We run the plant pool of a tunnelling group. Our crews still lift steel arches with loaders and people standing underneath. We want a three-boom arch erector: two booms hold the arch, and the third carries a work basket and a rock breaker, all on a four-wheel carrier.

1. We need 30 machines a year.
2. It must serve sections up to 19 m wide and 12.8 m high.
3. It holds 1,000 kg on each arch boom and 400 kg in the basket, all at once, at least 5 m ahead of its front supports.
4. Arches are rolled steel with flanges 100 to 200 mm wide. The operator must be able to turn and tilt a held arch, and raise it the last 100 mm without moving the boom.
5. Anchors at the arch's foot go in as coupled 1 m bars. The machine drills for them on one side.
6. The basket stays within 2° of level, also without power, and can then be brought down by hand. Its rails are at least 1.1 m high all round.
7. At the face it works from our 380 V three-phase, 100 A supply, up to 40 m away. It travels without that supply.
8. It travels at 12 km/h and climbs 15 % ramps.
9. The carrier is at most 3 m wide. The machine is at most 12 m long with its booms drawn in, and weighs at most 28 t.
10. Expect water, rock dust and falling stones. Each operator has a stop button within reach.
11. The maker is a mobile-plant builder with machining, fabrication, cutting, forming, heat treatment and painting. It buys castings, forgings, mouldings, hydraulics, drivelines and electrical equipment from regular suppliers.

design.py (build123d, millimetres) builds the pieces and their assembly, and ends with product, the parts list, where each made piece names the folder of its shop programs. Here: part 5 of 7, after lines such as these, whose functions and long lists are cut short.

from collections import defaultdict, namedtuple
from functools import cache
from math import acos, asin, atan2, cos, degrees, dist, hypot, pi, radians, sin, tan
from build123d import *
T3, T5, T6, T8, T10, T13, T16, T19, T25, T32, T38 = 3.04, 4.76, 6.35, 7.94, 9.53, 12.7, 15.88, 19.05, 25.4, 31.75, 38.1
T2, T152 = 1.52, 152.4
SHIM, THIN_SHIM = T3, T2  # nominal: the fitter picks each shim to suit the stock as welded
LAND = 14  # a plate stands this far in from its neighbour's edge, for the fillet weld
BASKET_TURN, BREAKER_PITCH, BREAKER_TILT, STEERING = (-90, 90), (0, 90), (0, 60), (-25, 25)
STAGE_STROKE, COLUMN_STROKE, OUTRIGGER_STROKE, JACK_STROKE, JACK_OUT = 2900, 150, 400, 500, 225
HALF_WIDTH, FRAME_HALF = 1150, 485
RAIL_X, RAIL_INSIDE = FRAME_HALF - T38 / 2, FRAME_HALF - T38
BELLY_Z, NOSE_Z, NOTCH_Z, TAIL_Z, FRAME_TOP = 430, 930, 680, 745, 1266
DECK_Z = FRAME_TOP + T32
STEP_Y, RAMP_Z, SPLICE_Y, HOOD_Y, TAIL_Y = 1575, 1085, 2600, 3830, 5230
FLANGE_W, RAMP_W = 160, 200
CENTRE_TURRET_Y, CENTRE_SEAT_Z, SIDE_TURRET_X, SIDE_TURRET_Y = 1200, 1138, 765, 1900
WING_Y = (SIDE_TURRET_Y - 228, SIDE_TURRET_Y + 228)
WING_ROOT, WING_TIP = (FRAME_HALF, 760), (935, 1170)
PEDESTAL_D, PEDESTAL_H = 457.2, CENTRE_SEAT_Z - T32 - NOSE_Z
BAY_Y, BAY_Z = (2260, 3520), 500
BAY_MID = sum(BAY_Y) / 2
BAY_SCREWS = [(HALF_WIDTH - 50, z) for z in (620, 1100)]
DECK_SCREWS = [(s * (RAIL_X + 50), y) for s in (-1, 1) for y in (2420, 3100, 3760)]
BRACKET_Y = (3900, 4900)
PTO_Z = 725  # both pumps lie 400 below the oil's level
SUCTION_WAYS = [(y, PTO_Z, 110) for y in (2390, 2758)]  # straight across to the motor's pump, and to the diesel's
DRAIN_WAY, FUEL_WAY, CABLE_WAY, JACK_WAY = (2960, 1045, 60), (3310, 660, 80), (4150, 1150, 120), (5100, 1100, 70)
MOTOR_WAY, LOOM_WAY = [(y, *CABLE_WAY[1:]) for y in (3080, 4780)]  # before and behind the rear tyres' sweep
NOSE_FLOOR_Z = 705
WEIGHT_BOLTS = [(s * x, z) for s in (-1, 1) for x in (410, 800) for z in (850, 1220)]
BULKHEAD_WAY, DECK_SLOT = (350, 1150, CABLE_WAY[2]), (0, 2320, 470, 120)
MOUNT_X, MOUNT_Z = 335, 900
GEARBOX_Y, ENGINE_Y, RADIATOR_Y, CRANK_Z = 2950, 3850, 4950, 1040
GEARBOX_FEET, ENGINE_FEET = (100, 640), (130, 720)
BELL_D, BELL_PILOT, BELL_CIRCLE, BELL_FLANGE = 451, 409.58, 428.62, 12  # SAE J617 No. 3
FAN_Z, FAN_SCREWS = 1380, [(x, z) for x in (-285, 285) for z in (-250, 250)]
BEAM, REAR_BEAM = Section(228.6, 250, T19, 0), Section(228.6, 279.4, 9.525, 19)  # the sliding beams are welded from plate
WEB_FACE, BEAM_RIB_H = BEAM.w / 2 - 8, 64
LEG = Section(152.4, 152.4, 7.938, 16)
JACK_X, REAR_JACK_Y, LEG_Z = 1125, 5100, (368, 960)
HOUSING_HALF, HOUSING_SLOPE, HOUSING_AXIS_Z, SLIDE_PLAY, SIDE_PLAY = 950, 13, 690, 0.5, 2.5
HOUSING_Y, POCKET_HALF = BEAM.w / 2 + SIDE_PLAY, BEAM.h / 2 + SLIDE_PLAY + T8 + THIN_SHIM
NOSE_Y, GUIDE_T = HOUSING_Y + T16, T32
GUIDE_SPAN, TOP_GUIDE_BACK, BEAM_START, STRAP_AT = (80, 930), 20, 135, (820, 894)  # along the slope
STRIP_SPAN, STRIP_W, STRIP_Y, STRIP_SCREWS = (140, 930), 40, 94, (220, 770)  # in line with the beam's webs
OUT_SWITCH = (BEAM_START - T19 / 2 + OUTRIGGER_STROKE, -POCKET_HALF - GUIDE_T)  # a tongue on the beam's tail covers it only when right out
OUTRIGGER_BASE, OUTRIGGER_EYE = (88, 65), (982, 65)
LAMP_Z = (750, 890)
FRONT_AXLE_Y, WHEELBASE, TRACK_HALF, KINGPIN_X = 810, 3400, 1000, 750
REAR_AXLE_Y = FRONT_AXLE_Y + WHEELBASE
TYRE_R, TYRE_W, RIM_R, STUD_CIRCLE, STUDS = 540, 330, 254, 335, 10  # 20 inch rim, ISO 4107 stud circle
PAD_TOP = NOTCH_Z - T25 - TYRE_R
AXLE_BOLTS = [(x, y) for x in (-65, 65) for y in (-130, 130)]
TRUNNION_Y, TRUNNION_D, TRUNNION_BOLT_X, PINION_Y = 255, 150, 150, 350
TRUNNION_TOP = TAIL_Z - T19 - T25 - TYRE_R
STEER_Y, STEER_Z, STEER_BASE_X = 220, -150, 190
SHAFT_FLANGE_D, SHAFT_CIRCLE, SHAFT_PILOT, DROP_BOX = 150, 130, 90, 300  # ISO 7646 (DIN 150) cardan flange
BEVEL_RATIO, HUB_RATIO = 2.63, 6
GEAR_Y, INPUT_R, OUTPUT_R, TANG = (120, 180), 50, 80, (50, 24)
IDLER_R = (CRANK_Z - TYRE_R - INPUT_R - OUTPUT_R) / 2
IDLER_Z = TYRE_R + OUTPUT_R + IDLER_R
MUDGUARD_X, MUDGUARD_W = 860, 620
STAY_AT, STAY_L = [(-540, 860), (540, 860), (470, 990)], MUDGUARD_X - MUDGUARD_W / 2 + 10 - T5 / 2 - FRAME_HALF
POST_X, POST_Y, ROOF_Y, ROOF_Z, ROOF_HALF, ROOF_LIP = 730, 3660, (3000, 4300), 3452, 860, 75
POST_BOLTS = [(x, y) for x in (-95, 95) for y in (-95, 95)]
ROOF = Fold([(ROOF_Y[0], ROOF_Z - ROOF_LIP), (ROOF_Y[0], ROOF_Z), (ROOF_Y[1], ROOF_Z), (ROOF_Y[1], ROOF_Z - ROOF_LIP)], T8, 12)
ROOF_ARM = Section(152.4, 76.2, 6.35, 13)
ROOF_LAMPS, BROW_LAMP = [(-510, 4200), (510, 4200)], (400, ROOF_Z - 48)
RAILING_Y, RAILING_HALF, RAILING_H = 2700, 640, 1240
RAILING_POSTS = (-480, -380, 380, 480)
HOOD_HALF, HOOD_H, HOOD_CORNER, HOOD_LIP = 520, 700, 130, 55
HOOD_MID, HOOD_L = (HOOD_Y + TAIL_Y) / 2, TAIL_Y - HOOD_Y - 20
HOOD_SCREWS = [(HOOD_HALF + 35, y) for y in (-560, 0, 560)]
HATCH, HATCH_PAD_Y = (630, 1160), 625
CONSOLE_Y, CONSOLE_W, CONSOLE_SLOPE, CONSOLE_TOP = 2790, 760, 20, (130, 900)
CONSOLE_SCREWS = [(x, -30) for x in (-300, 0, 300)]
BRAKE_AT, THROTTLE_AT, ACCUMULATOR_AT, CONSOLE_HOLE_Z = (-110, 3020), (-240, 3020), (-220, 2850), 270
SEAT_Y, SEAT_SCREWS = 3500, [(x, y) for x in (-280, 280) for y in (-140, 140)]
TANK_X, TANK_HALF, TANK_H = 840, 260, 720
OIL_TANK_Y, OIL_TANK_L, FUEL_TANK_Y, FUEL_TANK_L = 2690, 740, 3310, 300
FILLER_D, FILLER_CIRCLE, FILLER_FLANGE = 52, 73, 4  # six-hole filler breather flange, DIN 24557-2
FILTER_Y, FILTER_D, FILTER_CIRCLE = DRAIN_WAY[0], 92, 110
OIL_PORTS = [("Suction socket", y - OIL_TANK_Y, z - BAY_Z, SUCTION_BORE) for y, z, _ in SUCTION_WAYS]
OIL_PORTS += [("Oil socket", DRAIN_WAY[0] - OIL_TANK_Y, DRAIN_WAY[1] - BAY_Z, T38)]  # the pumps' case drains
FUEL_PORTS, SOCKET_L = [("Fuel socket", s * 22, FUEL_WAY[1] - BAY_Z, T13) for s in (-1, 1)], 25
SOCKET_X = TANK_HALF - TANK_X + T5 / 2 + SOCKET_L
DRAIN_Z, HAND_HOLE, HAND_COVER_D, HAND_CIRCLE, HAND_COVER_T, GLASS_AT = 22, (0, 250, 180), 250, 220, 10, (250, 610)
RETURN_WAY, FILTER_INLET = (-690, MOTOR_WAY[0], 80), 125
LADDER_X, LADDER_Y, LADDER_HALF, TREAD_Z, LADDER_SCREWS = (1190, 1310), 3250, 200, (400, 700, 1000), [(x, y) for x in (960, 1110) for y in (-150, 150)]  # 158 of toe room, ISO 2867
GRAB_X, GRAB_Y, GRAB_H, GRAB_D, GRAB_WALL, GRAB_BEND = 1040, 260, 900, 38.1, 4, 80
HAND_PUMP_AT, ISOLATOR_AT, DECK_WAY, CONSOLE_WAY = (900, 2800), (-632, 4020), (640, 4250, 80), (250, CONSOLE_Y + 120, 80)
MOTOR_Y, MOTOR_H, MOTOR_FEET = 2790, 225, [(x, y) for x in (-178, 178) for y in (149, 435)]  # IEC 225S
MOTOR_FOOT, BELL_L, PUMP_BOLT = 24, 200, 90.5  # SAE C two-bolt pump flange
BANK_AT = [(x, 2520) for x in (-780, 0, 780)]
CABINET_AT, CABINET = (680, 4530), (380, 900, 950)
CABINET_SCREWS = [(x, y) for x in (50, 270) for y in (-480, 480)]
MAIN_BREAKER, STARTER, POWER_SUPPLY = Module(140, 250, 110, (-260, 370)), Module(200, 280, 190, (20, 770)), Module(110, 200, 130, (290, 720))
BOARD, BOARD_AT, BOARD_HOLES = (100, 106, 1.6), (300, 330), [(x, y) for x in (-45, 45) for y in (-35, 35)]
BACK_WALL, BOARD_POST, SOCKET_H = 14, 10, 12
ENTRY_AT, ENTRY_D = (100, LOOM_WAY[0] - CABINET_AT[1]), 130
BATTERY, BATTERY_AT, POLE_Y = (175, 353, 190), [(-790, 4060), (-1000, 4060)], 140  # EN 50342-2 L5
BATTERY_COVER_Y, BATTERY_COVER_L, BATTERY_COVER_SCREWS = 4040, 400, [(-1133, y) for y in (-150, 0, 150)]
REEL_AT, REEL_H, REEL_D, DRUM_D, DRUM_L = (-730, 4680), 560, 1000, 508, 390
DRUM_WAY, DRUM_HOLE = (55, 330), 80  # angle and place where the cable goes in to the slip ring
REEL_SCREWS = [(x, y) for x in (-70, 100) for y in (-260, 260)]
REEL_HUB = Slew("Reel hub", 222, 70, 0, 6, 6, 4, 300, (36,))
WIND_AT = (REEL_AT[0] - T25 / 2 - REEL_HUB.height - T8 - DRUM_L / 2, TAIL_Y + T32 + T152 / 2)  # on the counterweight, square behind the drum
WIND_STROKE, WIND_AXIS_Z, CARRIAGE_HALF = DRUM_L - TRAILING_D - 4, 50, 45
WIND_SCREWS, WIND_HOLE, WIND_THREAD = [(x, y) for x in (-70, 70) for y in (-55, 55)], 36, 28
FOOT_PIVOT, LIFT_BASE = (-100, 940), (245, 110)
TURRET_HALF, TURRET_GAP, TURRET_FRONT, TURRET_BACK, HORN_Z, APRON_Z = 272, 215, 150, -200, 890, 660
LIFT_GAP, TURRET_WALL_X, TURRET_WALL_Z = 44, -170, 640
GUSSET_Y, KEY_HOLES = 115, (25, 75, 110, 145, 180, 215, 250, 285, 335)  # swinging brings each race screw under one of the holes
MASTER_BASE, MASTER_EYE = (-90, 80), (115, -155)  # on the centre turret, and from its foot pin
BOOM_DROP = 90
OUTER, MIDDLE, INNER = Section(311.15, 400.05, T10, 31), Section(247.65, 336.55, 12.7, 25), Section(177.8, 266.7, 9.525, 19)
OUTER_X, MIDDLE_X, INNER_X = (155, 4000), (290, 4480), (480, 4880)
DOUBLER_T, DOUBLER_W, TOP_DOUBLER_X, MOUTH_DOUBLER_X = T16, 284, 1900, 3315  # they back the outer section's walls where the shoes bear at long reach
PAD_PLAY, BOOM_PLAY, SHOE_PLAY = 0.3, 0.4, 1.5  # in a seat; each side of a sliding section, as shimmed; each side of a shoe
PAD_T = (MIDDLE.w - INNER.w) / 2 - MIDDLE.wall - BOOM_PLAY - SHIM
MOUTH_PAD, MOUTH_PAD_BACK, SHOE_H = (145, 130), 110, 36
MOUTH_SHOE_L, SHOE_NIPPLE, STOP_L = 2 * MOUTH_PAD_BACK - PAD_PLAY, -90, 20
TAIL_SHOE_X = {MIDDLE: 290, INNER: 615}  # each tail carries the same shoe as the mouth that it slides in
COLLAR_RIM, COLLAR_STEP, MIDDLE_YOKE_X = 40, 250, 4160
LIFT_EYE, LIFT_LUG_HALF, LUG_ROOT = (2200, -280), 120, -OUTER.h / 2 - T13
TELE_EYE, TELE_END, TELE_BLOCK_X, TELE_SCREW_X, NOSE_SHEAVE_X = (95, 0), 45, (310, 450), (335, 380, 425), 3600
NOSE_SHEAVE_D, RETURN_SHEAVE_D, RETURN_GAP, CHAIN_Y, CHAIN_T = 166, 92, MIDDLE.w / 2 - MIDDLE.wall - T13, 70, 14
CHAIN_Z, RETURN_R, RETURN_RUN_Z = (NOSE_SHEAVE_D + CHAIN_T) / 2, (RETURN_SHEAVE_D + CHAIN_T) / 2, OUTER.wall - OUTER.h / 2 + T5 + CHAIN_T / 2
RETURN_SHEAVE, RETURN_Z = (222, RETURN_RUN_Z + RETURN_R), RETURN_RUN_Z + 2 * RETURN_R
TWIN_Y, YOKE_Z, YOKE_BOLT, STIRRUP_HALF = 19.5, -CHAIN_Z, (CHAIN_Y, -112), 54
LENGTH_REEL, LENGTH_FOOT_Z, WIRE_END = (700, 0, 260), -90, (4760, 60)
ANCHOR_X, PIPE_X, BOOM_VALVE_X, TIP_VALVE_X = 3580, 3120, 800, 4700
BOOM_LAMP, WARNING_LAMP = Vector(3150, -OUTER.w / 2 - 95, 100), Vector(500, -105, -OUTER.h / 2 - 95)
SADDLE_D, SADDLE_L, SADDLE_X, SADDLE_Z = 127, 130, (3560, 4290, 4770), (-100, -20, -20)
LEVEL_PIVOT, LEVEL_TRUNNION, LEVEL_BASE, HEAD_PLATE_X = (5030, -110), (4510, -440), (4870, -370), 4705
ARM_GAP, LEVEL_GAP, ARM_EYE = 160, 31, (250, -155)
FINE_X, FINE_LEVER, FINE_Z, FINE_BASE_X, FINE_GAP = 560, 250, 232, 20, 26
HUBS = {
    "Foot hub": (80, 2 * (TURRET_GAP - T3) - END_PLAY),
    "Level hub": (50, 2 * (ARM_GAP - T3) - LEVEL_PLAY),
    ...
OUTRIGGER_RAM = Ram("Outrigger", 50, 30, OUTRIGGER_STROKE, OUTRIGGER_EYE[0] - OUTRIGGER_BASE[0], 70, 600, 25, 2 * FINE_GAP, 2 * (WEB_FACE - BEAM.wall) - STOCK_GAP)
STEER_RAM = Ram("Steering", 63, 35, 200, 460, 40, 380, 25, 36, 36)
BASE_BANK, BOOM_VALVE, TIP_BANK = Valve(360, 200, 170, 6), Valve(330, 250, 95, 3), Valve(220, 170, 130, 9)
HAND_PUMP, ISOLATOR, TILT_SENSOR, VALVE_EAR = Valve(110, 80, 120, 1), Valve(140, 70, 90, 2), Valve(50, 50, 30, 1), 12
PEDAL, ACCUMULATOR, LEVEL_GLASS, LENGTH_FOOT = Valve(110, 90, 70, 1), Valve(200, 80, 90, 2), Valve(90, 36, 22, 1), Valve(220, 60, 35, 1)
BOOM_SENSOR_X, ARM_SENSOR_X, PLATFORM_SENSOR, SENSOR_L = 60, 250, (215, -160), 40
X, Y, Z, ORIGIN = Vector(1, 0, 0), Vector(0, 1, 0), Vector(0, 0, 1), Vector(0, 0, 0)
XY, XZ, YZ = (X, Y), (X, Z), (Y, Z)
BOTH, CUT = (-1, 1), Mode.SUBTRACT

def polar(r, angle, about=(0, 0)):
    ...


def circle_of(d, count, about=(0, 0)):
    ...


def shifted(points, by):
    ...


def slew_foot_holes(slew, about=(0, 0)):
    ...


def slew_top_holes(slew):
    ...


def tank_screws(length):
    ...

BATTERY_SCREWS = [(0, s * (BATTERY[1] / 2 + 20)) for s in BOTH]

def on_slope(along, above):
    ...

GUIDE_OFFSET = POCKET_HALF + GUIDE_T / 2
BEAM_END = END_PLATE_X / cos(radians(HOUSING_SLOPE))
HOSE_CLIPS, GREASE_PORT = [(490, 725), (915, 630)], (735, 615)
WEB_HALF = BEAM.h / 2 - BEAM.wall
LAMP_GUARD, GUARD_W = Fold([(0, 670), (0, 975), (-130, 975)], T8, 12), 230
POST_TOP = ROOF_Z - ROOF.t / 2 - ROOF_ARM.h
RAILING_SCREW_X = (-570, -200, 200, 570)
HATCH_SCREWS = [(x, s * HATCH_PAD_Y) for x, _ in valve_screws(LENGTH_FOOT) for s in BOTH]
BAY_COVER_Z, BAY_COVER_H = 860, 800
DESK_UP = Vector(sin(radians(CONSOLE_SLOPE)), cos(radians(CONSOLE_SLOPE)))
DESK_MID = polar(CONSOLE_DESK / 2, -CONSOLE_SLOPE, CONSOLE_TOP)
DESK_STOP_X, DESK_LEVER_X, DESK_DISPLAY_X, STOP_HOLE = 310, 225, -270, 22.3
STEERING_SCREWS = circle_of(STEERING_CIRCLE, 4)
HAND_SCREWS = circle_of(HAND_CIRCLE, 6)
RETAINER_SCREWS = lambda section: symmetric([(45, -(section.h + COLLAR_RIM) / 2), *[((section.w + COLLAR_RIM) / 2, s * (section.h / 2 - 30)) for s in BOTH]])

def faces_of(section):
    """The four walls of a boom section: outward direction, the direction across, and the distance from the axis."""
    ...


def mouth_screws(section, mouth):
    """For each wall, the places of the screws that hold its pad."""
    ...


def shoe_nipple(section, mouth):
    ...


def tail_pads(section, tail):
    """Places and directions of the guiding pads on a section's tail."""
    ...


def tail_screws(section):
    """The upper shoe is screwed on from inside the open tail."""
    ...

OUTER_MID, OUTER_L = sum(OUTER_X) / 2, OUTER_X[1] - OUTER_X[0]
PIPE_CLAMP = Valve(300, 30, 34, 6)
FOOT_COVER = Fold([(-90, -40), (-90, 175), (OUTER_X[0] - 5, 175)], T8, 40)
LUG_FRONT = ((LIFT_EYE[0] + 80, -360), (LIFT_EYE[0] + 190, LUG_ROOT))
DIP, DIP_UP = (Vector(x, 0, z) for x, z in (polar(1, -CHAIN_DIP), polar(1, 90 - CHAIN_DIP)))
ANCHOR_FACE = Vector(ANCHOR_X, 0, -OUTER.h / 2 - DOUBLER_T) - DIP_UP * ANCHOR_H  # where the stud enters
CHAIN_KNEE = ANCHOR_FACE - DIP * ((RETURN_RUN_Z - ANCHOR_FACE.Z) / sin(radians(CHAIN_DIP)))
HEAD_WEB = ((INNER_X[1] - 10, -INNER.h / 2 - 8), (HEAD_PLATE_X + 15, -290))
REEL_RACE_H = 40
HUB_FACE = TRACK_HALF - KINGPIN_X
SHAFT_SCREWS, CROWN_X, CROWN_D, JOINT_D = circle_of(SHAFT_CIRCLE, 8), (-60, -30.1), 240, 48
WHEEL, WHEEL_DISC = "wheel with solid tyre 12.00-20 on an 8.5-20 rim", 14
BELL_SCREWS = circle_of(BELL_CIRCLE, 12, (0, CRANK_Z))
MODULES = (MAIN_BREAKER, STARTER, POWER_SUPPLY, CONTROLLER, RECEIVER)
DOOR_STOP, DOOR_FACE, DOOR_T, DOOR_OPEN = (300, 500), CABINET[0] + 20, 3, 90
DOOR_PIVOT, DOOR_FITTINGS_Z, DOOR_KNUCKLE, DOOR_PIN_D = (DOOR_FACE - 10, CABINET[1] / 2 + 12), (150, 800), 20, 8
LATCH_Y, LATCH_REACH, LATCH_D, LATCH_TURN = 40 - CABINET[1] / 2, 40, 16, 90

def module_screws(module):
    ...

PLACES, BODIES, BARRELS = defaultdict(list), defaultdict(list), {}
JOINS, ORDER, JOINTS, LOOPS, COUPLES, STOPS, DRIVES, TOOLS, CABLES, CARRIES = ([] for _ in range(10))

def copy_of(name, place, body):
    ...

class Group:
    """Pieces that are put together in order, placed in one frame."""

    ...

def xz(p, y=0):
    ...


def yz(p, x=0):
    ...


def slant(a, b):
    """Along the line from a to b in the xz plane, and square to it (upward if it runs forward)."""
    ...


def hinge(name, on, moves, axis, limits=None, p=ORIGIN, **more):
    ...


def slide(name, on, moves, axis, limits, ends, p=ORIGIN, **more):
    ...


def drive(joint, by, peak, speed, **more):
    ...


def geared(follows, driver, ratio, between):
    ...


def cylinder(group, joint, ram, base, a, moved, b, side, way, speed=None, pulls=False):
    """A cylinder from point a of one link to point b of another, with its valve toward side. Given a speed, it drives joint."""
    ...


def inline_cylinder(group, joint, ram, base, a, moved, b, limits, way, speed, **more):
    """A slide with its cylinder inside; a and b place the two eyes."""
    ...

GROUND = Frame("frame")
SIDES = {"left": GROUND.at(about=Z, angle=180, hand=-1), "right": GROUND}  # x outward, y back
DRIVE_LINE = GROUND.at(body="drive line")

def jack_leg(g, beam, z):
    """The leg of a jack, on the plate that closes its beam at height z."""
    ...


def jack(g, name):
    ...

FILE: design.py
def chassis():
    g = Group("chassis", GROUND)
    belly = g.lay("Belly plate", Z * (BELLY_Z + T19 / 2), XY, Z)
    bulkheads = [g.lay("Bulkhead", Y * y, XZ, Z, weld=[belly]) for y in (*WING_Y, SPLICE_Y - 40)]
    fronts = [g.on(f).lay("Front rail", X * RAIL_X, YZ, X, weld=[belly, *bulkheads]) for f in SIDES.values()]
    rears = [g.on(f).lay("Rear rail", X * RAIL_X, YZ, X, weld=[front]) for f, front in zip(SIDES.values(), fronts)]
    nose_floor = g.lay("Nose floor", Z * (NOSE_FLOOR_Z + T19 / 2), XY, Z, weld=[*fronts, bulkheads[0]])
    bearers = [g.lay("Pedestal web", Y * (CENTRE_TURRET_Y + s * (PEDESTAL_D - T19) / 2), XZ, Z, weld=[*fronts, nose_floor]) for s in BOTH]
    nose = g.lay("Nose deck", Z * (NOSE_Z - T19 / 2), XY, Z, weld=[*fronts, *bearers, bulkheads[0]])
    pedestal = g.stand("Pedestal tube", (0, CENTRE_TURRET_Y, NOSE_Z), Z, weld=[nose])
    for angle in (-135, -90, -45):
        g.lay("Pedestal rib", (*polar(PEDESTAL_D / 2, angle, (0, CENTRE_TURRET_Y)), NOSE_Z), (Vector(polar(1, angle)), Z), Z, weld=[pedestal, nose])
    back = g.lay("Housing back", Y * (NOSE_Y - T16 / 2), XZ, -Y, weld=[*fronts, nose, nose_floor])
    web = g.lay("Housing web", ORIGIN, YZ, -Y, weld=[back])
    tail = g.lay("Tail plate", Y * (TAIL_Y + T32 / 2), XZ, Y, weld=rears)
    rear_beam = g.stand("Rear beam", (0, REAR_JACK_Y, TAIL_Z - REAR_BEAM.h / 2), X, Y, -Z, weld=rears)
    guides, wings, flanges, decks = [], [], [], []
    for (side, frame), front, rear in zip(SIDES.items(), fronts, rears):
        s, slope = g.on(frame), g.on(frame.at(Z * HOUSING_AXIS_Z, Y, HOUSING_SLOPE))
        for k in BOTH:
            s.lay("Housing lug", xz(on_slope(*OUTRIGGER_BASE), k * (FINE_GAP + T16 / 2)), XZ, X, weld=[web])
        guides += [slope.lay("Housing guide", (-TOP_GUIDE_BACK * (k > 0), 0, k * GUIDE_OFFSET), XY, -Y, weld=[back]) for k in BOTH]
        along = (yz((STEP_Y, RAMP_Z)) - yz((NOSE_Y, NOSE_Z))).normalized()
        s.lay("Ramp flange", yz((NOSE_Y, NOSE_Z), FRAME_HALF + LAND - RAMP_W / 2) + X.cross(along) * (T16 / 2), (along, X), Z, weld=[front])
        webs = [s.lay("Wing web", Y * y, XZ, X, weld=[front]) for y in WING_Y]
        along, up = slant(WING_ROOT, WING_TIP)
        s.lay("Wing soffit", xz(WING_ROOT) - up * (T16 / 2), (along, Y), X, weld=webs)
        wings += webs
        s.lay("Tow eye", (RAIL_X, 260, 380), YZ, -Z, weld=[front])
        s.lay("Axle seat", (RAIL_X, FRONT_AXLE_Y, NOTCH_Z - T25 / 2), XY, -Z, weld=[front])
        flanges.append(s.lay("Bottom flange", (RAIL_X, 0, TAIL_Z - T19 / 2), XY, -Z, weld=[rear]))
        for y in [GEARBOX_Y + y for y in GEARBOX_FEET] + [ENGINE_Y + y for y in ENGINE_FEET] + [RADIATOR_Y]:
            s.lay("Mount shelf", (0, y, MOUNT_Z - T19 / 2), XY, Z, weld=[rear])
        floor = s.lay("Bay floor", Z * (BAY_Z - T16 / 2), XY, X, weld=[front, rear])
        for y in (BAY_Y[0] + T13 / 2, BAY_Y[1] - T13 / 2):
            s.lay("Bay wall", Y * y, XZ, X, 800, weld=[floor, front if y < SPLICE_Y else rear])
        jack_leg(g.on(frame.at(Y * REAR_JACK_Y)), [rear_beam], TAIL_Z - REAR_BEAM.h / 2)
        brackets = [s.lay("Deck bracket", Y * y, XZ, Z, weld=[rear]) for y in BRACKET_Y]
        top = s.lay("Top flange", Z * (FRAME_TOP + T19 / 2), XY, Z, weld=[front, rear])
        decks.append(s.lay("Reel deck" if side == "left" else "Cabinet deck", Z * (DECK_Z - T13 / 2), XY, Z, weld=[top, tail, *brackets]))
    for k in BOTH:
        g.lay("Trunnion bridge", (0, REAR_AXLE_Y + k * TRUNNION_Y, TAIL_Z - T19 - T25 / 2), XY, -Z, weld=flanges)
    face = g.lay("Housing front", Y * (T16 / 2 - NOSE_Y), XZ, -Y, weld=[web, *guides])
    for k in BOTH:
        g.lay("Mouth rib", (k * (HOUSING_HALF - 30), -NOSE_Y, 370), (-Y, Z), -Y, weld=[face])
    for frame, guide in zip(SIDES.values(), guides[1::2]):
        for along in STRAP_AT:
            g.on(frame.at(Z * HOUSING_AXIS_Z, Y, HOUSING_SLOPE)).lay("Mouth strap", (along, 0, POCKET_HALF + GUIDE_T), YZ, Z, weld=[guide, face, back])
    g.lay("Pedestal flange", (0, CENTRE_TURRET_Y, CENTRE_SEAT_Z - T32 / 2), XY, Z, weld=[pedestal])
    g.lay("Turret deck", (0, SIDE_TURRET_Y, DECK_Z - T32 / 2), XY, Z, weld=fronts + wings)
    for frame, rear in zip(SIDES.values(), rears):
        g.on(frame).stand("Grease plug", xz(GREASE_PORT, -NOSE_Y), -Y, travel=30)
        g.on(frame.at(Z * HOUSING_AXIS_Z, Y, HOUSING_SLOPE)).stand("Outrigger switch", xz(OUT_SWITCH), -Z, X, travel=80)
        for way in (MOTOR_WAY, CABLE_WAY, LOOM_WAY):
            g.on(frame).stand("Rail grommet", yz(way, FRAME_HALF), X, travel=60, press=[rear])
        for s, y, bulkhead in zip(BOTH, WING_Y, bulkheads):
            g.on(frame).stand("Rail grommet", xz(BULKHEAD_WAY, y + s * T25 / 2), Y * s, travel=60, press=[bulkhead])
    left = g.on(SIDES["left"])
    left.stand("Deck grommet", (*DECK_WAY[:2], DECK_Z), Z, travel=40, press=decks[:1])
    left.stand("Deck grommet", yz(FUEL_WAY, RAIL_INSIDE), -X, travel=40, press=rears[:1])
    return g


def outrigger(main, side):
    fixed = SIDES[side]
    moving = fixed.at(body=f"{side} outrigger")
    slope = moving.at(Z * HOUSING_AXIS_Z, Y, HOUSING_SLOPE)
    g = Group(moving.body, moving)
    box, flange = g.on(slope), Z * (WEB_HALF + BEAM.wall / 2)
    sole = box.lay("Outrigger flange", -flange, XY, Z)
    webs = [box.lay("Outrigger web", Y * s * (WEB_FACE - BEAM.wall / 2), XZ, Z, weld=[sole]) for s in BOTH]
    top = box.lay("Outrigger flange", flange, XY, Z, weld=webs)
    box.lay("Outrigger rib", X * (BEAM_START - T19 / 2), YZ, -X, weld=[sole, *webs])
    leg = jack_leg(g, [*webs, top], on_slope(BEAM_END, 0)[1])
    spacer = g.lay("Guard spacer", (JACK_X, -(LEG.h + T19) / 2, sum(LAMP_Z) / 2), XZ, -Y, weld=[leg])
    guard_y = -LEG.h / 2 - T19 - LAMP_GUARD.t / 2
    guard = g.lay("Lamp guard", (JACK_X, guard_y, 0), YZ, -Y, weld=[spacer])
    g.lay("Guard ear", (JACK_X + GUARD_W / 2, guard_y - 75, LAMP_GUARD.line[1][1]), XZ, X, weld=[guard])
    base, end = (slope.axis(xz(p), X, -Z) for p in (OUTRIGGER_BASE, OUTRIGGER_EYE))
    inline_cylinder(g.on(slope), moving.body, OUTRIGGER_RAM, fixed, base, moving, end, (0, OUTRIGGER_STROKE), -X, 60, after={f"{side} front jack": -JACK_OUT})
    g.on(slope).pin("Outrigger pin", xz(OUTRIGGER_EYE), -Y, -Z)
    jack(g, f"{side} front jack")
    for z in LAMP_Z:
        g.lamp((JACK_X, guard_y - LAMP_GUARD.t / 2, z), -Y, X)
    for k in BOTH:
        guide = main.on(slope.at(-X * TOP_GUIDE_BACK * (k > 0), body=fixed.body))
        for y in (-STRIP_Y, STRIP_Y):
            guide.lay("Strip shim", (0, y, k * (POCKET_HALF - THIN_SHIM / 2)), XY, X, 900)
            guide.lay("Slide strip", (0, y, k * (POCKET_HALF - THIN_SHIM - T8 / 2)), XY, X, 900)
            guide.screws("Bolt M8x40", [(x, y, k * (POCKET_HALF + GUIDE_T)) for x in STRIP_SCREWS], Z * k, 55)
    main.on(slope).take(g, X, 1100)
    main.on(fixed).pin("Lug pin", xz(on_slope(*OUTRIGGER_BASE)), -Y, -X)
    main.on(fixed).unit([("Hose clip", fixed.axis(xz(p, -NOSE_Y), -Y, X)) for p in HOSE_CLIPS], -Y, 40)


def axle(main, end, way):
    """A steering drive axle with its wheels. The front one is bolted on; the rear one rocks."""
    front = end == "front"
    frame = GROUND.at((0, FRONT_AXLE_Y, TYRE_R)) if front else GROUND.at((0, REAR_AXLE_Y, TYRE_R), Z, 180, "rear axle")
    g, sides = main.on(frame), ("right", "left") if front else ("left", "right")
    knuckles = [frame.at(about=Z, angle=a).at(X * KINGPIN_X, body=f"{side} {end} knuckle") for side, a in zip(sides, (0, 180))]
    wheels = [k.at(X * HUB_FACE, body=f"{side} {end} wheel") for side, k in zip(sides, knuckles)]
    tie = frame.at((KINGPIN_X, STEER_Y, STEER_Z), body=f"{end} tie rod")
    names = [copy_of("Axle housing", frame.place, frame.body), copy_of("Tie rod", tie.plane(-X * KINGPIN_X, *XY), tie.body)]
    shafts = frame.at(body=f"{end} half shafts")
    pinion, crown = copy_of("Pinion flange", frame.axis(Y * PINION_Y, Y, X), DRIVE_LINE.body), copy_of("Half shafts", frame.place, shafts.body)
    names += [pinion, crown]
    hinge(shafts.body, frame, shafts, X if front else -X)
    geared(shafts.body, "travel", 1 / BEVEL_RATIO, [crown, pinion])
    if not front:
        edge, above = RAIL_X + FLANGE_W / 2, TAIL_Z - T19 - TYRE_R
        rock = degrees(atan2(above, edge) - asin(PAD_TOP / hypot(above, edge)))
        names += [copy_of("Axle bearing", frame.plane(Y * s * TRUNNION_Y, *XZ), "frame") for s in BOTH]
        hinge("rear axle", GROUND, frame, Y, (-rock, rock), holds_by="load")
        STOPS.extend({"joint": "rear axle", "at": at, "between": [names[0], f"Bottom flange-{k}"]} for k, at in ((1, -rock), (2, rock)))
    hinge(f"{end} steering", frame, knuckles[0], Z, STEERING)
    hinge(knuckles[1].body, frame, knuckles[1], Z)
    hinge(tie.body, knuckles[0], tie, Z)
    LOOPS.append({"between": [tie.body, knuckles[1].body], "at": tie.point(-2 * KINGPIN_X * X), "axis": Z})
    cylinder(None, f"{end} steering", STEER_RAM, frame, (STEER_BASE_X, -STEER_Y, STEER_Z), knuckles[0], (0, -STEER_Y, STEER_Z), -Y, None, 15, pulls=True)
    names += DRIVES[-1]["by"]
    for side, knuckle, wheel in zip(sides, knuckles, wheels):
        sun, axis = knuckle.at(body=f"{side} {end} sun"), X if side == "right" else -X
        shaft, carrier = copy_of("Sun shaft", sun.axis(ORIGIN, X), sun.body), copy_of("Wheel hub", wheel.axis(ORIGIN, X, Y), wheel.body)
        names += [copy_of("Steering knuckle", knuckle.place, knuckle.body), shaft, carrier]
        hinge(sun.body, knuckle, sun, axis, p=X * HUB_FACE)
        hinge(wheel.body, knuckle, wheel, axis)
        geared(sun.body, shafts.body, 1, [shaft, crown])
        geared(wheel.body, sun.body, 1 / HUB_RATIO, [carrier, shaft])
    g.step(names, way, 900)
    if front:
        g.screws("Bolt M20x60", [(s * RAIL_X + x, y, PAD_TOP - 35) for s in BOTH for x, y in AXLE_BOLTS], -Z)
    else:
        places = [(s * TRUNNION_BOLT_X, k * TRUNNION_Y, TRUNNION_TOP - 35) for s in BOTH for k in BOTH]
        g.on(frame.at(body="frame")).tight_screws("Bolt M20x60", places, -Z, 70, lambda p: [Y * p.Y, -Z * 450])
    return wheels


def tank(main, fluid, y, length, ports):
    name = f"{fluid} tank"
    frame = SIDES["left"].at((TANK_X, y, BAY_Z))
    g = Group(name.lower(), frame)
    base = g.lay(f"{name} base", Z * (T8 / 2), XY, Z)
    shell = g.lay(f"{name} shell", Z * T8, (-X, Z), Z, weld=[base])
    side = g.lay(f"{name} side", (TANK_HALF, 0, T8), YZ, X, weld=[base, shell])
    for s in BOTH:
        g.lay("Tank end", (0, s * (length / 2 - 10), T8), (-X, Z), Y * s, weld=[base, shell, side])
    for socket, along, z, _ in ports:
        g.stand(socket, (-TANK_HALF - T5 / 2, along, z), -X, travel=60, weld=[shell])
    outside = g.on(frame.at((TANK_HALF + T5 / 2, 0, T8)))
    outside.stand("Fuel socket", Z * DRAIN_Z, X, travel=60, weld=[side])
    outside.lay("Hand hole ring", yz(HAND_HOLE, T13 / 2), YZ, X, weld=[side])
    outside.lay("Hand hole cover", yz(HAND_HOLE, T13 + HAND_COVER_T / 2), YZ, X)
    outside.screws("Bolt M8x20", [yz(p, T13 + HAND_COVER_T) for p in shifted(HAND_SCREWS, HAND_HOLE)], X)
    outside.stand("Drain plug", (SOCKET_L, 0, DRAIN_Z), X, travel=40)
    top = T8 + TANK_H + T5 / 2
    if fluid == "Oil":
        outside.mount("Level glass", LEVEL_GLASS, yz(GLASS_AT), X, Z)
        g.stand("Return filter", (0, FILTER_Y - y, top), Z, X, travel=350)
        g.screws("Filler screw", [(*p, top + FILLER_FLANGE) for p in circle_of(FILTER_CIRCLE, 4, (0, FILTER_Y - y))], Z)
    g.stand("Filler cap", Z * top, Z, X, travel=120)
    g.screws("Filler screw", [(x, y, top + FILLER_FLANGE) for x, y in circle_of(FILLER_CIRCLE, 6)], Z)
    main.on(frame).take(g, Z, 1000)
    main.on(frame).screws("Bolt M12x25", [(x, y, T8) for x, y in tank_screws(length)], Z)


def pump(g, p):
    g.stand("Piston pump", p, -Y, X, [-Y * 15, Z * 900])
    g.screws("Bolt M16x40", [Vector(p) + (s * PUMP_BOLT, -20, 0) for s in BOTH], -Y, 45)


def mount_screws(g, stations):
    g.tight_screws("Bolt M16x60", [(s * MOUNT_X, y, MOUNT_Z + 40) for s in BOTH for y in stations], Z, 70, lambda p: [X * p.X / 11, Z * 1000])


def drive_line(g):
    """From the front axle backward, each unit is pushed onto the pilot of the one before."""
    turning, home = g.on(DRIVE_LINE), Y * 8
    wheels = axle(g, "front", -Z)
    turning.stand("Front propeller shaft", (0, GEARBOX_Y, TYRE_R), -Y, X, [Y * 1550, -Z * 400])
    pack = Group("power pack", GROUND)
    shafts = [("Output shaft", DRIVE_LINE, TYRE_R), ("Idler gear", GROUND.at(body="idler"), IDLER_Z), ("Input shaft", GROUND.at(body="crankshaft"), CRANK_Z)]
    _, output, idler, driven = pack.unit([("Transmission", Pos(Y * GEARBOX_Y)), *[(name, frame.axis((0, GEARBOX_Y, z), Y, X), frame.body) for name, frame, z in shafts]], Z)
    engine = pack.unit([("Engine", Pos(Y * ENGINE_Y)), ("Crankshaft", GROUND.axis((0, ENGINE_Y, CRANK_Z), Y, X), "crankshaft")], Y, 100)
    pack.tight_screws("Bolt M10x30", [xz(p, ENGINE_Y - BELL_FLANGE) for p in BELL_SCREWS], -Y, 40, lambda p: [Vector(p.X, 0, p.Z - CRANK_Z)])
    g.take(pack, [home, Z * 1200])
    mount_screws(g, [GEARBOX_Y + y for y in GEARBOX_FEET] + [ENGINE_Y + y for y in ENGINE_FEET])
    turning.stand("Rear propeller shaft", (0, GEARBOX_Y + DROP_BOX, TYRE_R), Y, X, [home, -Z * 600])
    wheels += axle(g, "rear", [-home, -Z * 900])
    for y, way in ((FRONT_AXLE_Y + PINION_Y, Y), (GEARBOX_Y, -Y), (GEARBOX_Y + DROP_BOX, Y), (REAR_AXLE_Y - PINION_Y, -Y)):
        turning.tight_screws("Bolt M12x25", [Vector(x, y, TYRE_R + z) + way * 10 for x, z in SHAFT_SCREWS], way, 30, lambda p: [X * (60 if p.X > 0 else -60), -Z * 350])
    for joint, (_, frame, z) in zip(("travel", "idler", "crankshaft"), shafts):
        hinge(joint, GROUND, frame, Y, p=Vector(0, GEARBOX_Y + DROP_BOX / 2, z))
    geared("idler", "travel", -OUTPUT_R / IDLER_R, [idler, output])
    geared("crankshaft", "idler", -IDLER_R / INPUT_R, [driven, idler])
    drive("travel", engine, 3000, 6900, rated=720)  # the diesel through the converter: at stall in first gear, and at 15 km/h
    return wheels

def power_train(g):
    cooler = Group("cooler", GROUND.at(Y * RADIATOR_Y))
    cooler.stand("Radiator", ORIGIN, Z, X)
    cooler.stand("Cooler fan", (0, 70, FAN_Z), Y, X, travel=100)
    cooler.screws("Bolt M8x20", [(x, 76, FAN_Z + z) for x, z in FAN_SCREWS], Y)
    g.take(cooler, Z, 1200)
    mount_screws(g, [RADIATOR_Y])
    pump(g, (0, GEARBOX_Y + 30, PTO_Z))
    g.stand("Electric motor", (TANK_X, MOTOR_Y, BAY_Z), Z, X, travel=1000)
    g.screws("Bolt M16x40", [(TANK_X + x, MOTOR_Y + y, BAY_Z + MOTOR_FOOT) for x, y in MOTOR_FEET], Z, 45)
    pump(g, (TANK_X, MOTOR_Y - BELL_L, BAY_Z + MOTOR_H))
    tank(g, "Oil", OIL_TANK_Y, OIL_TANK_L, OIL_PORTS)
    for y, z, _ in SUCTION_WAYS:
        g.stand("Suction tail", (SOCKET_X, y, z), X, Y, [X * 200, Z * 900])
    tank(g, "Fuel", FUEL_TANK_Y, FUEL_TANK_L, FUEL_PORTS)
    for frame in SIDES.values():
        g.on(frame).lay("Bay cover", (0, BAY_MID, BAY_COVER_Z), XY, X)
        for s, y in zip(BOTH, BAY_Y):
            g.on(frame).screws("Cover screw", [(x, y + s * T3, z) for x, z in BAY_SCREWS], Y * s, 25)


def panel_part(g, name, p, up, across, panel):
    g.stand(name, p, up, across, travel=80)
    g.stand("Panel nut", Vector(p) - up * panel, -up, travel=60)


def driving_station(main):
    deck = main.on(GROUND.at(Z * DECK_Z))
    floor = deck.lay("Main deck", -Z * (T13 / 2), XY, Z)
    deck.screws("Bolt M12x35", DECK_SCREWS, Z)
    for way in (CONSOLE_WAY, RETURN_WAY):
        deck.stand("Deck grommet", way[:2], Z, travel=40, press=[floor])
    deck.stand("Slot edging", DECK_SLOT[:2], Z, X, travel=40, press=[floor])
    for p in BANK_AT:
        deck.mount("Base valve bank" if p[0] else "Carrier valve bank", BASE_BANK, p, Z, X)
    deck.mount("Hand pump", HAND_PUMP, HAND_PUMP_AT, Z, X)
    deck.mount("Brake accumulator", ACCUMULATOR, ACCUMULATOR_AT, Z, X)
    deck.mount("Brake pedal", PEDAL, BRAKE_AT, Z, Y)
    deck.mount("Throttle pedal", PEDAL, THROTTLE_AT, Z, Y)
    for side, frame in SIDES.items():
        g = Group(f"{side} ladder", frame.at(Y * LADDER_Y))
        head = g.lay("Ladder head", Z * (DECK_Z + T13 / 2), XY, Z)
        for s in BOTH:
            g.lay("Grab rail", (GRAB_X, s * GRAB_Y, DECK_Z + T13), XZ, Z, weld=[head])
        sides = [g.lay("Ladder side", Y * s * (LADDER_HALF + T10 / 2), XZ, -Z, weld=[head]) for s in BOTH]
        for z in TREAD_Z:
            g.lay("Ladder tread", Z * z, XY, X, weld=sides)
        main.take(g, Z, 1000)
        main.on(g.frame).screws("Bolt M12x25", [(x, y, DECK_Z + T13) for x, y in LADDER_SCREWS], Z)
    deck.stand("Seat", Y * SEAT_Y, Z, X, travel=1400)
    deck.screws("Bolt M10x20", [(x, SEAT_Y + y, 8) for x, y in SEAT_SCREWS], Z)
    g = Group("console", deck.frame.at(Y * CONSOLE_Y))
    shell = g.lay("Console", ORIGIN, YZ, Z)
    for s in BOTH:
        g.lay("Console side", X * s * (CONSOLE_W / 2 - 8), YZ, X * s, weld=[shell])
    up = yz(tuple(DESK_UP))
    for name, x in (("Stop button", DESK_STOP_X), ("Display", DESK_DISPLAY_X), ("Drive lever", DESK_LEVER_X)):
        panel_part(g, name, yz(DESK_MID, x) + up * (T3 / 2), up, up.cross(X), T3)
    g.stand("Steering wheel", yz(DESK_MID) + up * (T3 / 2), up, X, travel=80)
    g.stand("Steering unit", yz(DESK_MID) - up * (T3 / 2), -up, X, travel=80)
    g.screws("Bolt M10x30", [yz(DESK_MID, x) + up.cross(X) * down + up * (T3 / 2 + 10) for x, down in STEERING_SCREWS], up)
    g.stand("Rail grommet", (0, -T3 / 2, CONSOLE_HOLE_Z), -Y, travel=60, press=[shell])
    deck.take(g, Z)
    deck.screws("Cover screw", [(x, CONSOLE_Y + y, T3) for x, y in CONSOLE_SCREWS], Z)
    g = Group("railing", deck.frame.at(Y * RAILING_Y))
    foot = g.lay("Railing foot", Z * (T8 / 2), XY, Z)
    posts = [g.stand("Railing post", (x, 0, T8), Z, X, weld=[foot]) for x in RAILING_POSTS]
    g.lay("Railing hoop", Z * T8, XZ, Z, 1400, weld=[foot, *posts])
    deck.take(g, Z)
    deck.screws("Bolt M10x20", [(x, RAILING_Y, T8) for x in RAILING_SCREW_X], Z)
    g = Group("canopy", GROUND)
    roof = g.lay("Roof", ORIGIN, YZ, Z)
    for s in BOTH:
        arm = g.stand("Roof arm", (s * POST_X, 0, POST_TOP + ROOF_ARM.h / 2), Y, X, -Z, weld=[roof])
        post = g.stand("Canopy post", (s * POST_X, POST_Y, 0), Z, X, -Z, weld=[arm])
        g.lay("Post foot", (s * POST_X, POST_Y, DECK_Z + T19 / 2), XY, -Z, weld=[post])
    for x, y in ROOF_LAMPS:
        g.lay("Lamp tab", (x, y, ROOF_Z - ROOF.t / 2 - 95), (-Z, X), -Z, weld=[roof])
    for x, y in ROOF_LAMPS:
        g.lamp((x, y - T8 / 2, ROOF_Z - ROOF.t / 2 - 95), -Y, X)
    g.lamp(xz(BROW_LAMP, ROOF_Y[0] - ROOF.t / 2), -Y, X)
    main.take(g, Z, 2500)
    deck.screws("Bolt M12x35", [(s * POST_X + x, POST_Y + y, T19) for s in BOTH for x, y in POST_BOLTS], Z)


CABINET_FRAME, REEL_FRAME = GROUND.at((*CABINET_AT, DECK_Z)), GROUND.at((*REEL_AT, DECK_Z))
DOOR_FRAME, WIND_FRAME = CABINET_FRAME.at(body="cabinet door"), GROUND.at((*WIND_AT, DECK_Z))
FAIRLEAD_FRAME = WIND_FRAME.at(X * (WIND_STROKE / 2), body="fairlead")


def cabinet(main):
    g = main.on(CABINET_FRAME)
    box = g.stand("Cabinet", ORIGIN, Z, X)
    g.stand("Cable entry", (*ENTRY_AT, 12), Z, X, [Z * 40, X * 450], press=[box])
    g.screws("Bolt M12x25", [(x, y, 12) for x, y in CABINET_SCREWS], Z)
    for name, module in zip(("Main breaker", "Soft starter", "Power supply", "Controller", "Radio receiver"), MODULES):
        g.stand(name, yz(module.at, BACK_WALL), X, Y)
        g.screws("Bolt M6x16", [yz(p, BACK_WALL + 8) for p in shifted(module_screws(module), module.at)], X)
    g.stand("Stop loop board", yz(BOARD_AT, BACK_WALL + BOARD_POST), X, Y)
    g.screws("Board screw", [yz(p, BACK_WALL + BOARD_POST + BOARD[2]) for p in shifted(BOARD_HOLES, BOARD_AT)], X)
    door = Group(DOOR_FRAME.body, DOOR_FRAME)
    latches = [CABINET_FRAME.at((DOOR_FACE, LATCH_Y, z), body=f"{which} door latch") for which, z in zip(("lower", "upper"), DOOR_FITTINGS_Z)]
    leaf, *tongues = door.unit([("Cabinet door", DOOR_FRAME.place), *[("Door latch", latch.axis(ORIGIN, X, -Y), latch.body) for latch in latches]], X)
    for name, p in (("Stop button", DOOR_STOP), ("Breaker handle", MAIN_BREAKER.at)):
        panel_part(door, name, yz(p, DOOR_FACE), X, Y, DOOR_T)
    g.take(door, X, 300)
    for z in DOOR_FITTINGS_Z:
        g.stand("Door pin", (*DOOR_PIVOT, z), Z, travel=100, press=[box])
    hinge(DOOR_FRAME.body, CABINET_FRAME, DOOR_FRAME, Z, (0, DOOR_OPEN), Vector(*DOOR_PIVOT, DOOR_FITTINGS_Z[0]), holds_by="hand", after={latch.body: LATCH_TURN for latch in latches})
    STOPS.extend({"joint": DOOR_FRAME.body, "at": at, "between": [leaf, box]} for at in (0, DOOR_OPEN))
    for latch, tongue in zip(latches, tongues):
        hinge(latch.body, DOOR_FRAME, latch, X, holds_by=[tongue, leaf])


def cable_reel(main):
    g = Group("reel stand", REEL_FRAME)
    foot = g.lay("Reel foot", Z * (T13 / 2), XY, Z)
    g.lay("Reel stand", Z * REEL_H, (Z, Y), Z, weld=[foot])
    main.take(g, Z)
    main.on(REEL_FRAME).screws("Bolt M12x25", [(x, y, T13) for x, y in REEL_SCREWS], Z)
    seat = REEL_FRAME.at((-T25 / 2, 0, REEL_H), Y, -90)
    reel = seat.at(Z * REEL_HUB.height, body="cable reel")
    parts = main.on(seat).unit([("Reel hub housing", seat.place), ("Reel hub ring", seat.place, reel.body)], Z)
    main.on(seat).screws("Bolt M16x60", [(x, y, REEL_RACE_H) for x, y in slew_foot_holes(REEL_HUB)], Z)
    hinge(reel.body, seat, reel, Z)
    drive(reel.body, parts, REEL_HUB.torque, 230, brake=False)  # 1.1 kN in the cable, and 4 km/h
    g = Group("reel", reel)
    flange = g.lay("Reel flange", Z * (T8 / 2), XY, Z)
    drum = g.stand("Reel drum", Z * T8, Z, weld=[flange])
    g.lay("Reel rim", Z * (1.5 * T8 + DRUM_L), XY, Z, weld=[drum])
    out = Vector(polar(1, DRUM_WAY[0]))
    g.stand("Deck grommet", out * (DRUM_D / 2) + Z * (T8 + DRUM_WAY[1]), out, travel=40, press=[drum])
    main.on(reel).take(g, Z, 500)
    main.on(reel).screws("Bolt M16x40", [(x, y, T8) for x, y in slew_top_holes(REEL_HUB)], Z)
    main.on(seat).stand("Slip ring", -Z * T25, -Z, X, travel=150)
    main.on(seat).screws("Bolt M10x20", [(0, s * 130, -T25 - 8) for s in BOTH], -Z, 30)
    return reel, seat


def level_wind(main):
    g = main.on(WIND_FRAME)
    parts = g.unit([("Level wind", WIND_FRAME.place), ("Fairlead", FAIRLEAD_FRAME.place, FAIRLEAD_FRAME.body)], Z)
    g.screws("Bolt M12x35", [(*p, 12) for p in WIND_SCREWS], Z, 120)
    slide("level wind", WIND_FRAME, FAIRLEAD_FRAME, -X, (0, WIND_STROKE), parts, Z * WIND_AXIS_Z)
    drive("level wind", parts, 1500, 30)


def carrier(main):
    main.take(chassis(), Z)
    for side, frame in SIDES.items():
        outrigger(main, side)
        jack(main.on(frame.at(Y * REAR_JACK_Y)), f"{side} rear jack")
    wheels = drive_line(main)
    power_train(main)
    for wheel in wheels:
        main.on(wheel).unit([(name, wheel.axis(ORIGIN, X, Y)) for name in ("Rim", "Tyre")], X)
        main.on(wheel).screws("Wheel nut", [yz(p, WHEEL_DISC) for p in circle_of(STUD_CIRCLE, STUDS)], X)
    for frame in SIDES.values():
        g = Group(f"mudguard {len(PLACES['Mudguard']) + 1}", frame.at(Y * FRONT_AXLE_Y))
        guard = g.lay("Mudguard", X * MUDGUARD_X, YZ, Z)
        g.lay("Mudguard web", X * (MUDGUARD_X - MUDGUARD_W / 2 + 10), YZ, -X, weld=[guard])
        for y, z in STAY_AT:
            g.stand("Mudguard spacer", (FRAME_HALF, y, z), X, way=-X, weld=[g.steps[1]["put"][0]])
        main.on(g.frame).take(g, [X * 30, Z * 900])
        main.on(g.frame).screws("Bolt M16x100", [(FRAME_HALF + STAY_L + T5, y, z) for y, z in STAY_AT], X, 110)
    driving_station(main)
    reel = cable_reel(main)
    g = Group("hood", GROUND.at((0, HOOD_MID, DECK_Z)))
    shell = g.lay("Hood", ORIGIN, XZ, Z)
    for s in BOTH:
        g.lay("Hood end", Y * s * (HOOD_L / 2 - 8), (X * s, Z), Y * s, weld=[shell])
        g.lay("Screw pad", (0, s * HATCH_PAD_Y, HOOD_H - (T3 + T10) / 2), XY, -Z, 800, weld=[shell])
    g.lay("Hood hatch", Z * (HOOD_H + T3), XY, Z)
    g.screws("Cover screw", [(x, y, HOOD_H + 1.5 * T3) for x, y in HATCH_SCREWS], Z)
    main.take(g, [Z * 900, Y * 1500])
    main.on(g.frame).screws("Cover screw", [(s * x, y, T3) for s in BOTH for x, y in HOOD_SCREWS], Z)
    cabinet(main)
    main.mount("Battery isolator", ISOLATOR, (*ISOLATOR_AT, DECK_Z), Z, Y)
    for p in BATTERY_AT:
        main.stand("Battery", (*p, DECK_Z), Z, X, [Z * 30, -X * 700])
        main.screws("Bolt M10x20", [(x, y, DECK_Z + 8) for x, y in shifted(BATTERY_SCREWS, p)], Z)
    main.lay("Battery cover", (0, BATTERY_COVER_Y, DECK_Z), XZ, [Z * 10, -X * 700])
    main.screws("Cover screw", [(x, BATTERY_COVER_Y + y, DECK_Z + T5) for x, y in BATTERY_COVER_SCREWS], Z)
    main.lay("Counterweight", Y * (TAIL_Y + T32 + T152 / 2), XZ, Y)
    main.screws("Bolt M20x180", [xz(p, TAIL_Y + T32 + T152) for p in WEIGHT_BOLTS], Y, 200)
    level_wind(main)
    return reel


# ======== Booms ========

Boom = namedtuple("Boom", "seat turret outer middle inner head motor lift")


def turret(frame, centre):
    g = Group(frame.body, frame)
    base = g.lay("Turret base", -Z * (T32 / 2), XY, Z)
    front = g.lay("Turret front", X * (TURRET_FRONT + T19 / 2), YZ, Z, weld=[base])
    back = g.lay("Turret back", X * TURRET_WALL_X, YZ, Z, 1100, weld=[base])
    if centre:
        for s in BOTH:
            g.lay("Master lug", Y * s * (LEVEL_GAP + T19 / 2), XZ, Z, 1000, weld=[base, back])
    for s in BOTH:
        cheek = g.lay("Turret cheek", Y * s * (TURRET_GAP + T19 / 2), XZ, Y * s, weld=[base, front, back])
        g.lay("Turret doubler", xz(FOOT_PIVOT, s * (TURRET_GAP + 1.5 * T19)), XZ, Y * s, weld=[cheek])
        g.lay("Turret lug", Y * s * (LIFT_GAP + T19 / 2), XZ, X, weld=[base, front])
        g.lay("Turret gusset", Y * s * GUSSET_Y, XZ, -X, weld=[base, back])
    return g


def saddle(g, stage, section, holder):
    foot = Vector(SADDLE_X[stage], -section.w / 2, SADDLE_Z[stage])
    tube = g.stand("Hose saddle", foot, -Y, weld=[holder])
    g.stand("Saddle cheek", foot - Y * (SADDLE_L + T5 / 2), -Y, weld=[tube])


def mouth_stops(g, section, mouth, holder):
    for s in BOTH:
        g.lay("Shoe stop", (mouth - 2 * MOUTH_PAD_BACK - STOP_L / 2, s * CHAIN_Y, section.wall - (section.h - T10) / 2), XY, X, weld=[holder])


def tail_stops(g, section, holder):
    for s in BOTH:
        for y in (-38, 38):
            g.lay("Shoe stop", (TAIL_SHOE_X[section] + s * (MOUTH_SHOE_L + STOP_L + PAD_PLAY) / 2, y, (section.h + T10) / 2), XY, Z, weld=[holder])


def outer_section(frame, centre):
    g = Group(frame.body, frame)
    halves = [g.stand("Outer bottom", X * OUTER_MID, X, -Y * frame.hand)]
    for s in BOTH:
        g.lay("Chain slide", CHAIN_KNEE + Y * s * CHAIN_Y, XZ, Z, weld=halves)
    halves.append(g.stand("Outer top", X * OUTER_MID, X, Y * frame.hand, Z, weld=halves[:1]))
    yoke = g.lay("Outer yoke", X * (OUTER_X[1] - COLLAR_STEP), YZ, Z, weld=halves[1:])
    ring = g.lay("Outer collar", X * (OUTER_X[1] - T19 / 2), YZ, X, weld=halves)
    g.lay("Top doubler", Z * (OUTER.h + DOUBLER_T) / 2, (Y, X), Z, weld=[halves[1], yoke])
    doubler = g.lay("Mouth doubler", -Z * (OUTER.h + DOUBLER_T) / 2, XY, -Z, weld=[halves[0], ring])
    seat = g.lay("Lug seat", (LIFT_EYE[0], 0, LUG_ROOT + T13 / 2), XY, -Z, weld=halves[:1])
    lugs = [g.lay("Boom lug", Y * s * y, XZ, -Z, weld=[seat]) for y in (LIFT_GAP + T19 / 2, LIFT_LUG_HALF - T19 / 2) for s in BOTH]
    along, up = slant(*LUG_FRONT)
    g.lay("Lug cover", xz(LUG_FRONT[0]) - up * (T8 / 2), (Y, along), -Z, weld=lugs)
    for s in BOTH:
        g.lay("Chain anchor", ANCHOR_FACE + DIP * (T25 / 2) + Y * s * CHAIN_Y, (Y, DIP_UP), -Z, weld=[doubler])
    saddle(g, 0, OUTER, halves[0])
    mouth_stops(g, OUTER, OUTER_X[1], halves[0])
    sensor = Vector(LENGTH_REEL[0], OUTER.w / 2 + T10, LENGTH_FOOT_Z)
    if centre:
        g.lay("Lamp tab", WARNING_LAMP, (-Z, Y), -Z, weld=halves[:1])
        g.lay("Screw pad", sensor - Y * (T10 / 2), XZ, Y, weld=halves[:1])
    else:
        g.lay("Lamp tab", BOOM_LAMP, (-Y, Z), -Y, weld=halves[1:])
    plates = [g.lay("Foot plate", Y * s * (OUTER.w + T19) / 2, XZ, Y * s, weld=halves) for s in BOTH]
    g.lay("Rod seat", xz(TELE_EYE) - Z * (TELE_END + (PAD_PLAY + T13) / 2), (Y, X), -X, weld=plates)
    back, top = FOOT_COVER.line[1]
    g.lay("Chain bar", X * (back + (T8 + T32) / 2), YZ, -X, weld=plates)
    g.lay("Foot cover", ORIGIN, XZ, -X, weld=plates)
    holder = g.stand("Foot hub", (0, -HUBS["Foot hub"][1] / 2, -BOOM_DROP), Y, -X, weld=plates)
    if centre:
        along, up = slant((0, 0), MASTER_EYE)
        for s in BOTH:
            g.lay("Master lever", (0, s * (LEVEL_GAP + T19 / 2), -BOOM_DROP), (along, up), xz(polar(1, -70)), weld=[holder])
    g.line_hub(holder, "Foot hub", -Z * BOOM_DROP, Y, -X)
    for s in BOTH:
        g.adjuster(Vector(back + T8 / 2 + T32, s * TWIN_Y, CHAIN_Z), X * 4200, T8 + T32)
        g.adjuster(ANCHOR_FACE + Y * s * CHAIN_Y, -DIP * 70, T25, -DIP_UP * 200)
    g.mount("Tilt sensor", TILT_SENSOR, (BOOM_SENSOR_X, 0, top + T8 / 2), Z, Y)
    if centre:
        g.stand("Warning lamp", WARNING_LAMP + X * (T8 / 2), X, travel=100)
        g.mount("Length sensor", LENGTH_FOOT, sensor, Y, X)
    else:
        g.lamp(BOOM_LAMP + X * (T8 / 2), X, Y)
    for name, x, size in (("Boom valve", BOOM_VALVE_X, BOOM_VALVE), ("Pipe clamp", PIPE_X, PIPE_CLAMP)):
        g.mount(name, size, (x, 0, -OUTER.h / 2), -Z, X)
    return g


def sheave(g, name, pin_name, p, length, way, toward):
    """A bushed chain sheave on its pin."""
    frame = g.frame.at(xz(p), body=f"{g.frame.body} {name.lower()}")
    wheel = Group(frame.body, frame)
    wheel.bushes(wheel.stand(name, -Y * (length / 2), Y), "Sheave bush", ORIGIN, Y, length)
    g.take(wheel, way, 300)
    g.pin(pin_name, xz(p), Y, toward)
    hinge(frame.body, g.frame, frame, Y)


def add_tail_shoe(g, shoe_name, shim_name, section):
    seat = Vector(TAIL_SHOE_X[section], 0, section.h / 2)
    g.lay(shim_name, seat + Z * (SHIM / 2), XY, Z, 60)
    g.stand(shoe_name, seat + Z * (SHIM + PAD_T), -Z, Y, Z, 60)
    g.tight_screws("Pad screw", tail_screws(section), -Z, 35, lambda p: [-X * 300])


def add_tail_pads(g, section, tail):
    for p, out in tail_pads(section, tail):
        g.stand("Tail shim", p + out * (SHIM / 2), out, X, travel=60)
        g.stand("Tail pad", p + out * SHIM, out, X, travel=60)


def middle_section(frame, up):
    g = Group(frame.body, frame)
    tube = g.stand("Middle section", ORIGIN, X, Y * frame.hand)
    g.lay("Middle collar", X * (MIDDLE_X[1] - T19 / 2), (Y, up), X, weld=[tube])
    g.lay("Middle yoke", X * MIDDLE_YOKE_X, YZ, Z, weld=[tube])
    saddle(g, 1, MIDDLE, tube)
    for s in BOTH:
        g.lay("Sheave lug", Y * s * (RETURN_GAP + T13 / 2), XZ, -X, weld=[tube])
    mouth_stops(g, MIDDLE, MIDDLE_X[1], tube)
    tail_stops(g, MIDDLE, tube)
    add_tail_shoe(g, "Outer shoe", "Middle shim", MIDDLE)
    return g


def inner_section(frame, head_plate_name):
    g = Group(frame.body, frame)
    tube = g.stand("Inner section", ORIGIN, X, Y * frame.hand)
    g.lay("Tail bar", X * (INNER_X[0] - T25 / 2), YZ, -X, weld=[tube])
    tail_stops(g, INNER, tube)
    g.lay("Head cap", X * (INNER_X[1] + T10 / 2), YZ, X, weld=[tube])
    plates = [g.lay(head_plate_name, Y * s * (INNER.w + T19) / 2, XZ, Y * s, weld=[tube]) for s in BOTH]
    g.lay("Head web", xz(HEAD_WEB[0]), (slant(*HEAD_WEB)[0], Y), -Z, weld=plates)
    if head_plate_name == "Head plate":
        for s, holder in zip(BOTH, plates):
            g.lay("Trunnion boss", xz(LEVEL_TRUNNION, s * (INNER.w + 3 * T19) / 2), XZ, Y * s, weld=[holder])
    else:
        g.lay("Lamp tab", xz(WIRE_END, INNER.w / 2 + T19 + 95), YZ, Y, weld=plates[1:])
    saddle(g, 2, INNER._replace(w=INNER.w + 2 * T19), plates[0])
    g.hub("Level hub", xz(LEVEL_PIVOT), Y, -Z, plates)
    add_tail_shoe(g, "Middle shoe", "Inner tail shim", INNER)
    for s in BOTH:
        g.stand("Chain clevis", (INNER_X[0] - T25, s * CHAIN_Y, RETURN_Z), -X, Y, travel=40)
    add_tail_pads(g, INNER, INNER_X[0])
    return g


def close_mouth(g, name, section, mouth, up=Z):
    """Slides the shoe and three pads into a mouth, screws them fast and fits the retainer."""
    for (out, across, half), points in zip(faces_of(section), mouth_screws(section, mouth)):
        wall = X * (mouth - MOUTH_PAD_BACK) + out * (half - section.wall)
        if out == -Z:
            clear = X * (MOUTH_SHOE_L + 2)
            g.lay(f"{name} shim", wall + Z * (SHIM / 2), XY, [clear, Y * 500])
            g.stand(f"{name} shoe", wall + Z * SHIM, Z, Y, [clear, -Z * 20, Y * 500])
        else:
            g.lay("Guide shim", wall - out * (SHIM / 2), (X, across), [X * 185, across * 500])
            g.lay("Guide pad", wall - out * (SHIM + PAD_T / 2), (X, across), [X * 185, across * 500])
        g.tight_screws("Pad screw", points, out, 45, lambda p: [X * 40, out * 200] if out == -Y else [])
    g.stand("Grease nipple", shoe_nipple(section, mouth), -Z, travel=12)
    g.lay(f"{name} retainer", X * (mouth + T10 / 2), (Y, up), -up)
    for beside_it in (True, False):
        g.screws("Bolt M10x20", [Vector(mouth + T10, y) + up * z for y, z in RETAINER_SCREWS(section) if (abs(y) > section.w / 2) == beside_it], X, 25)
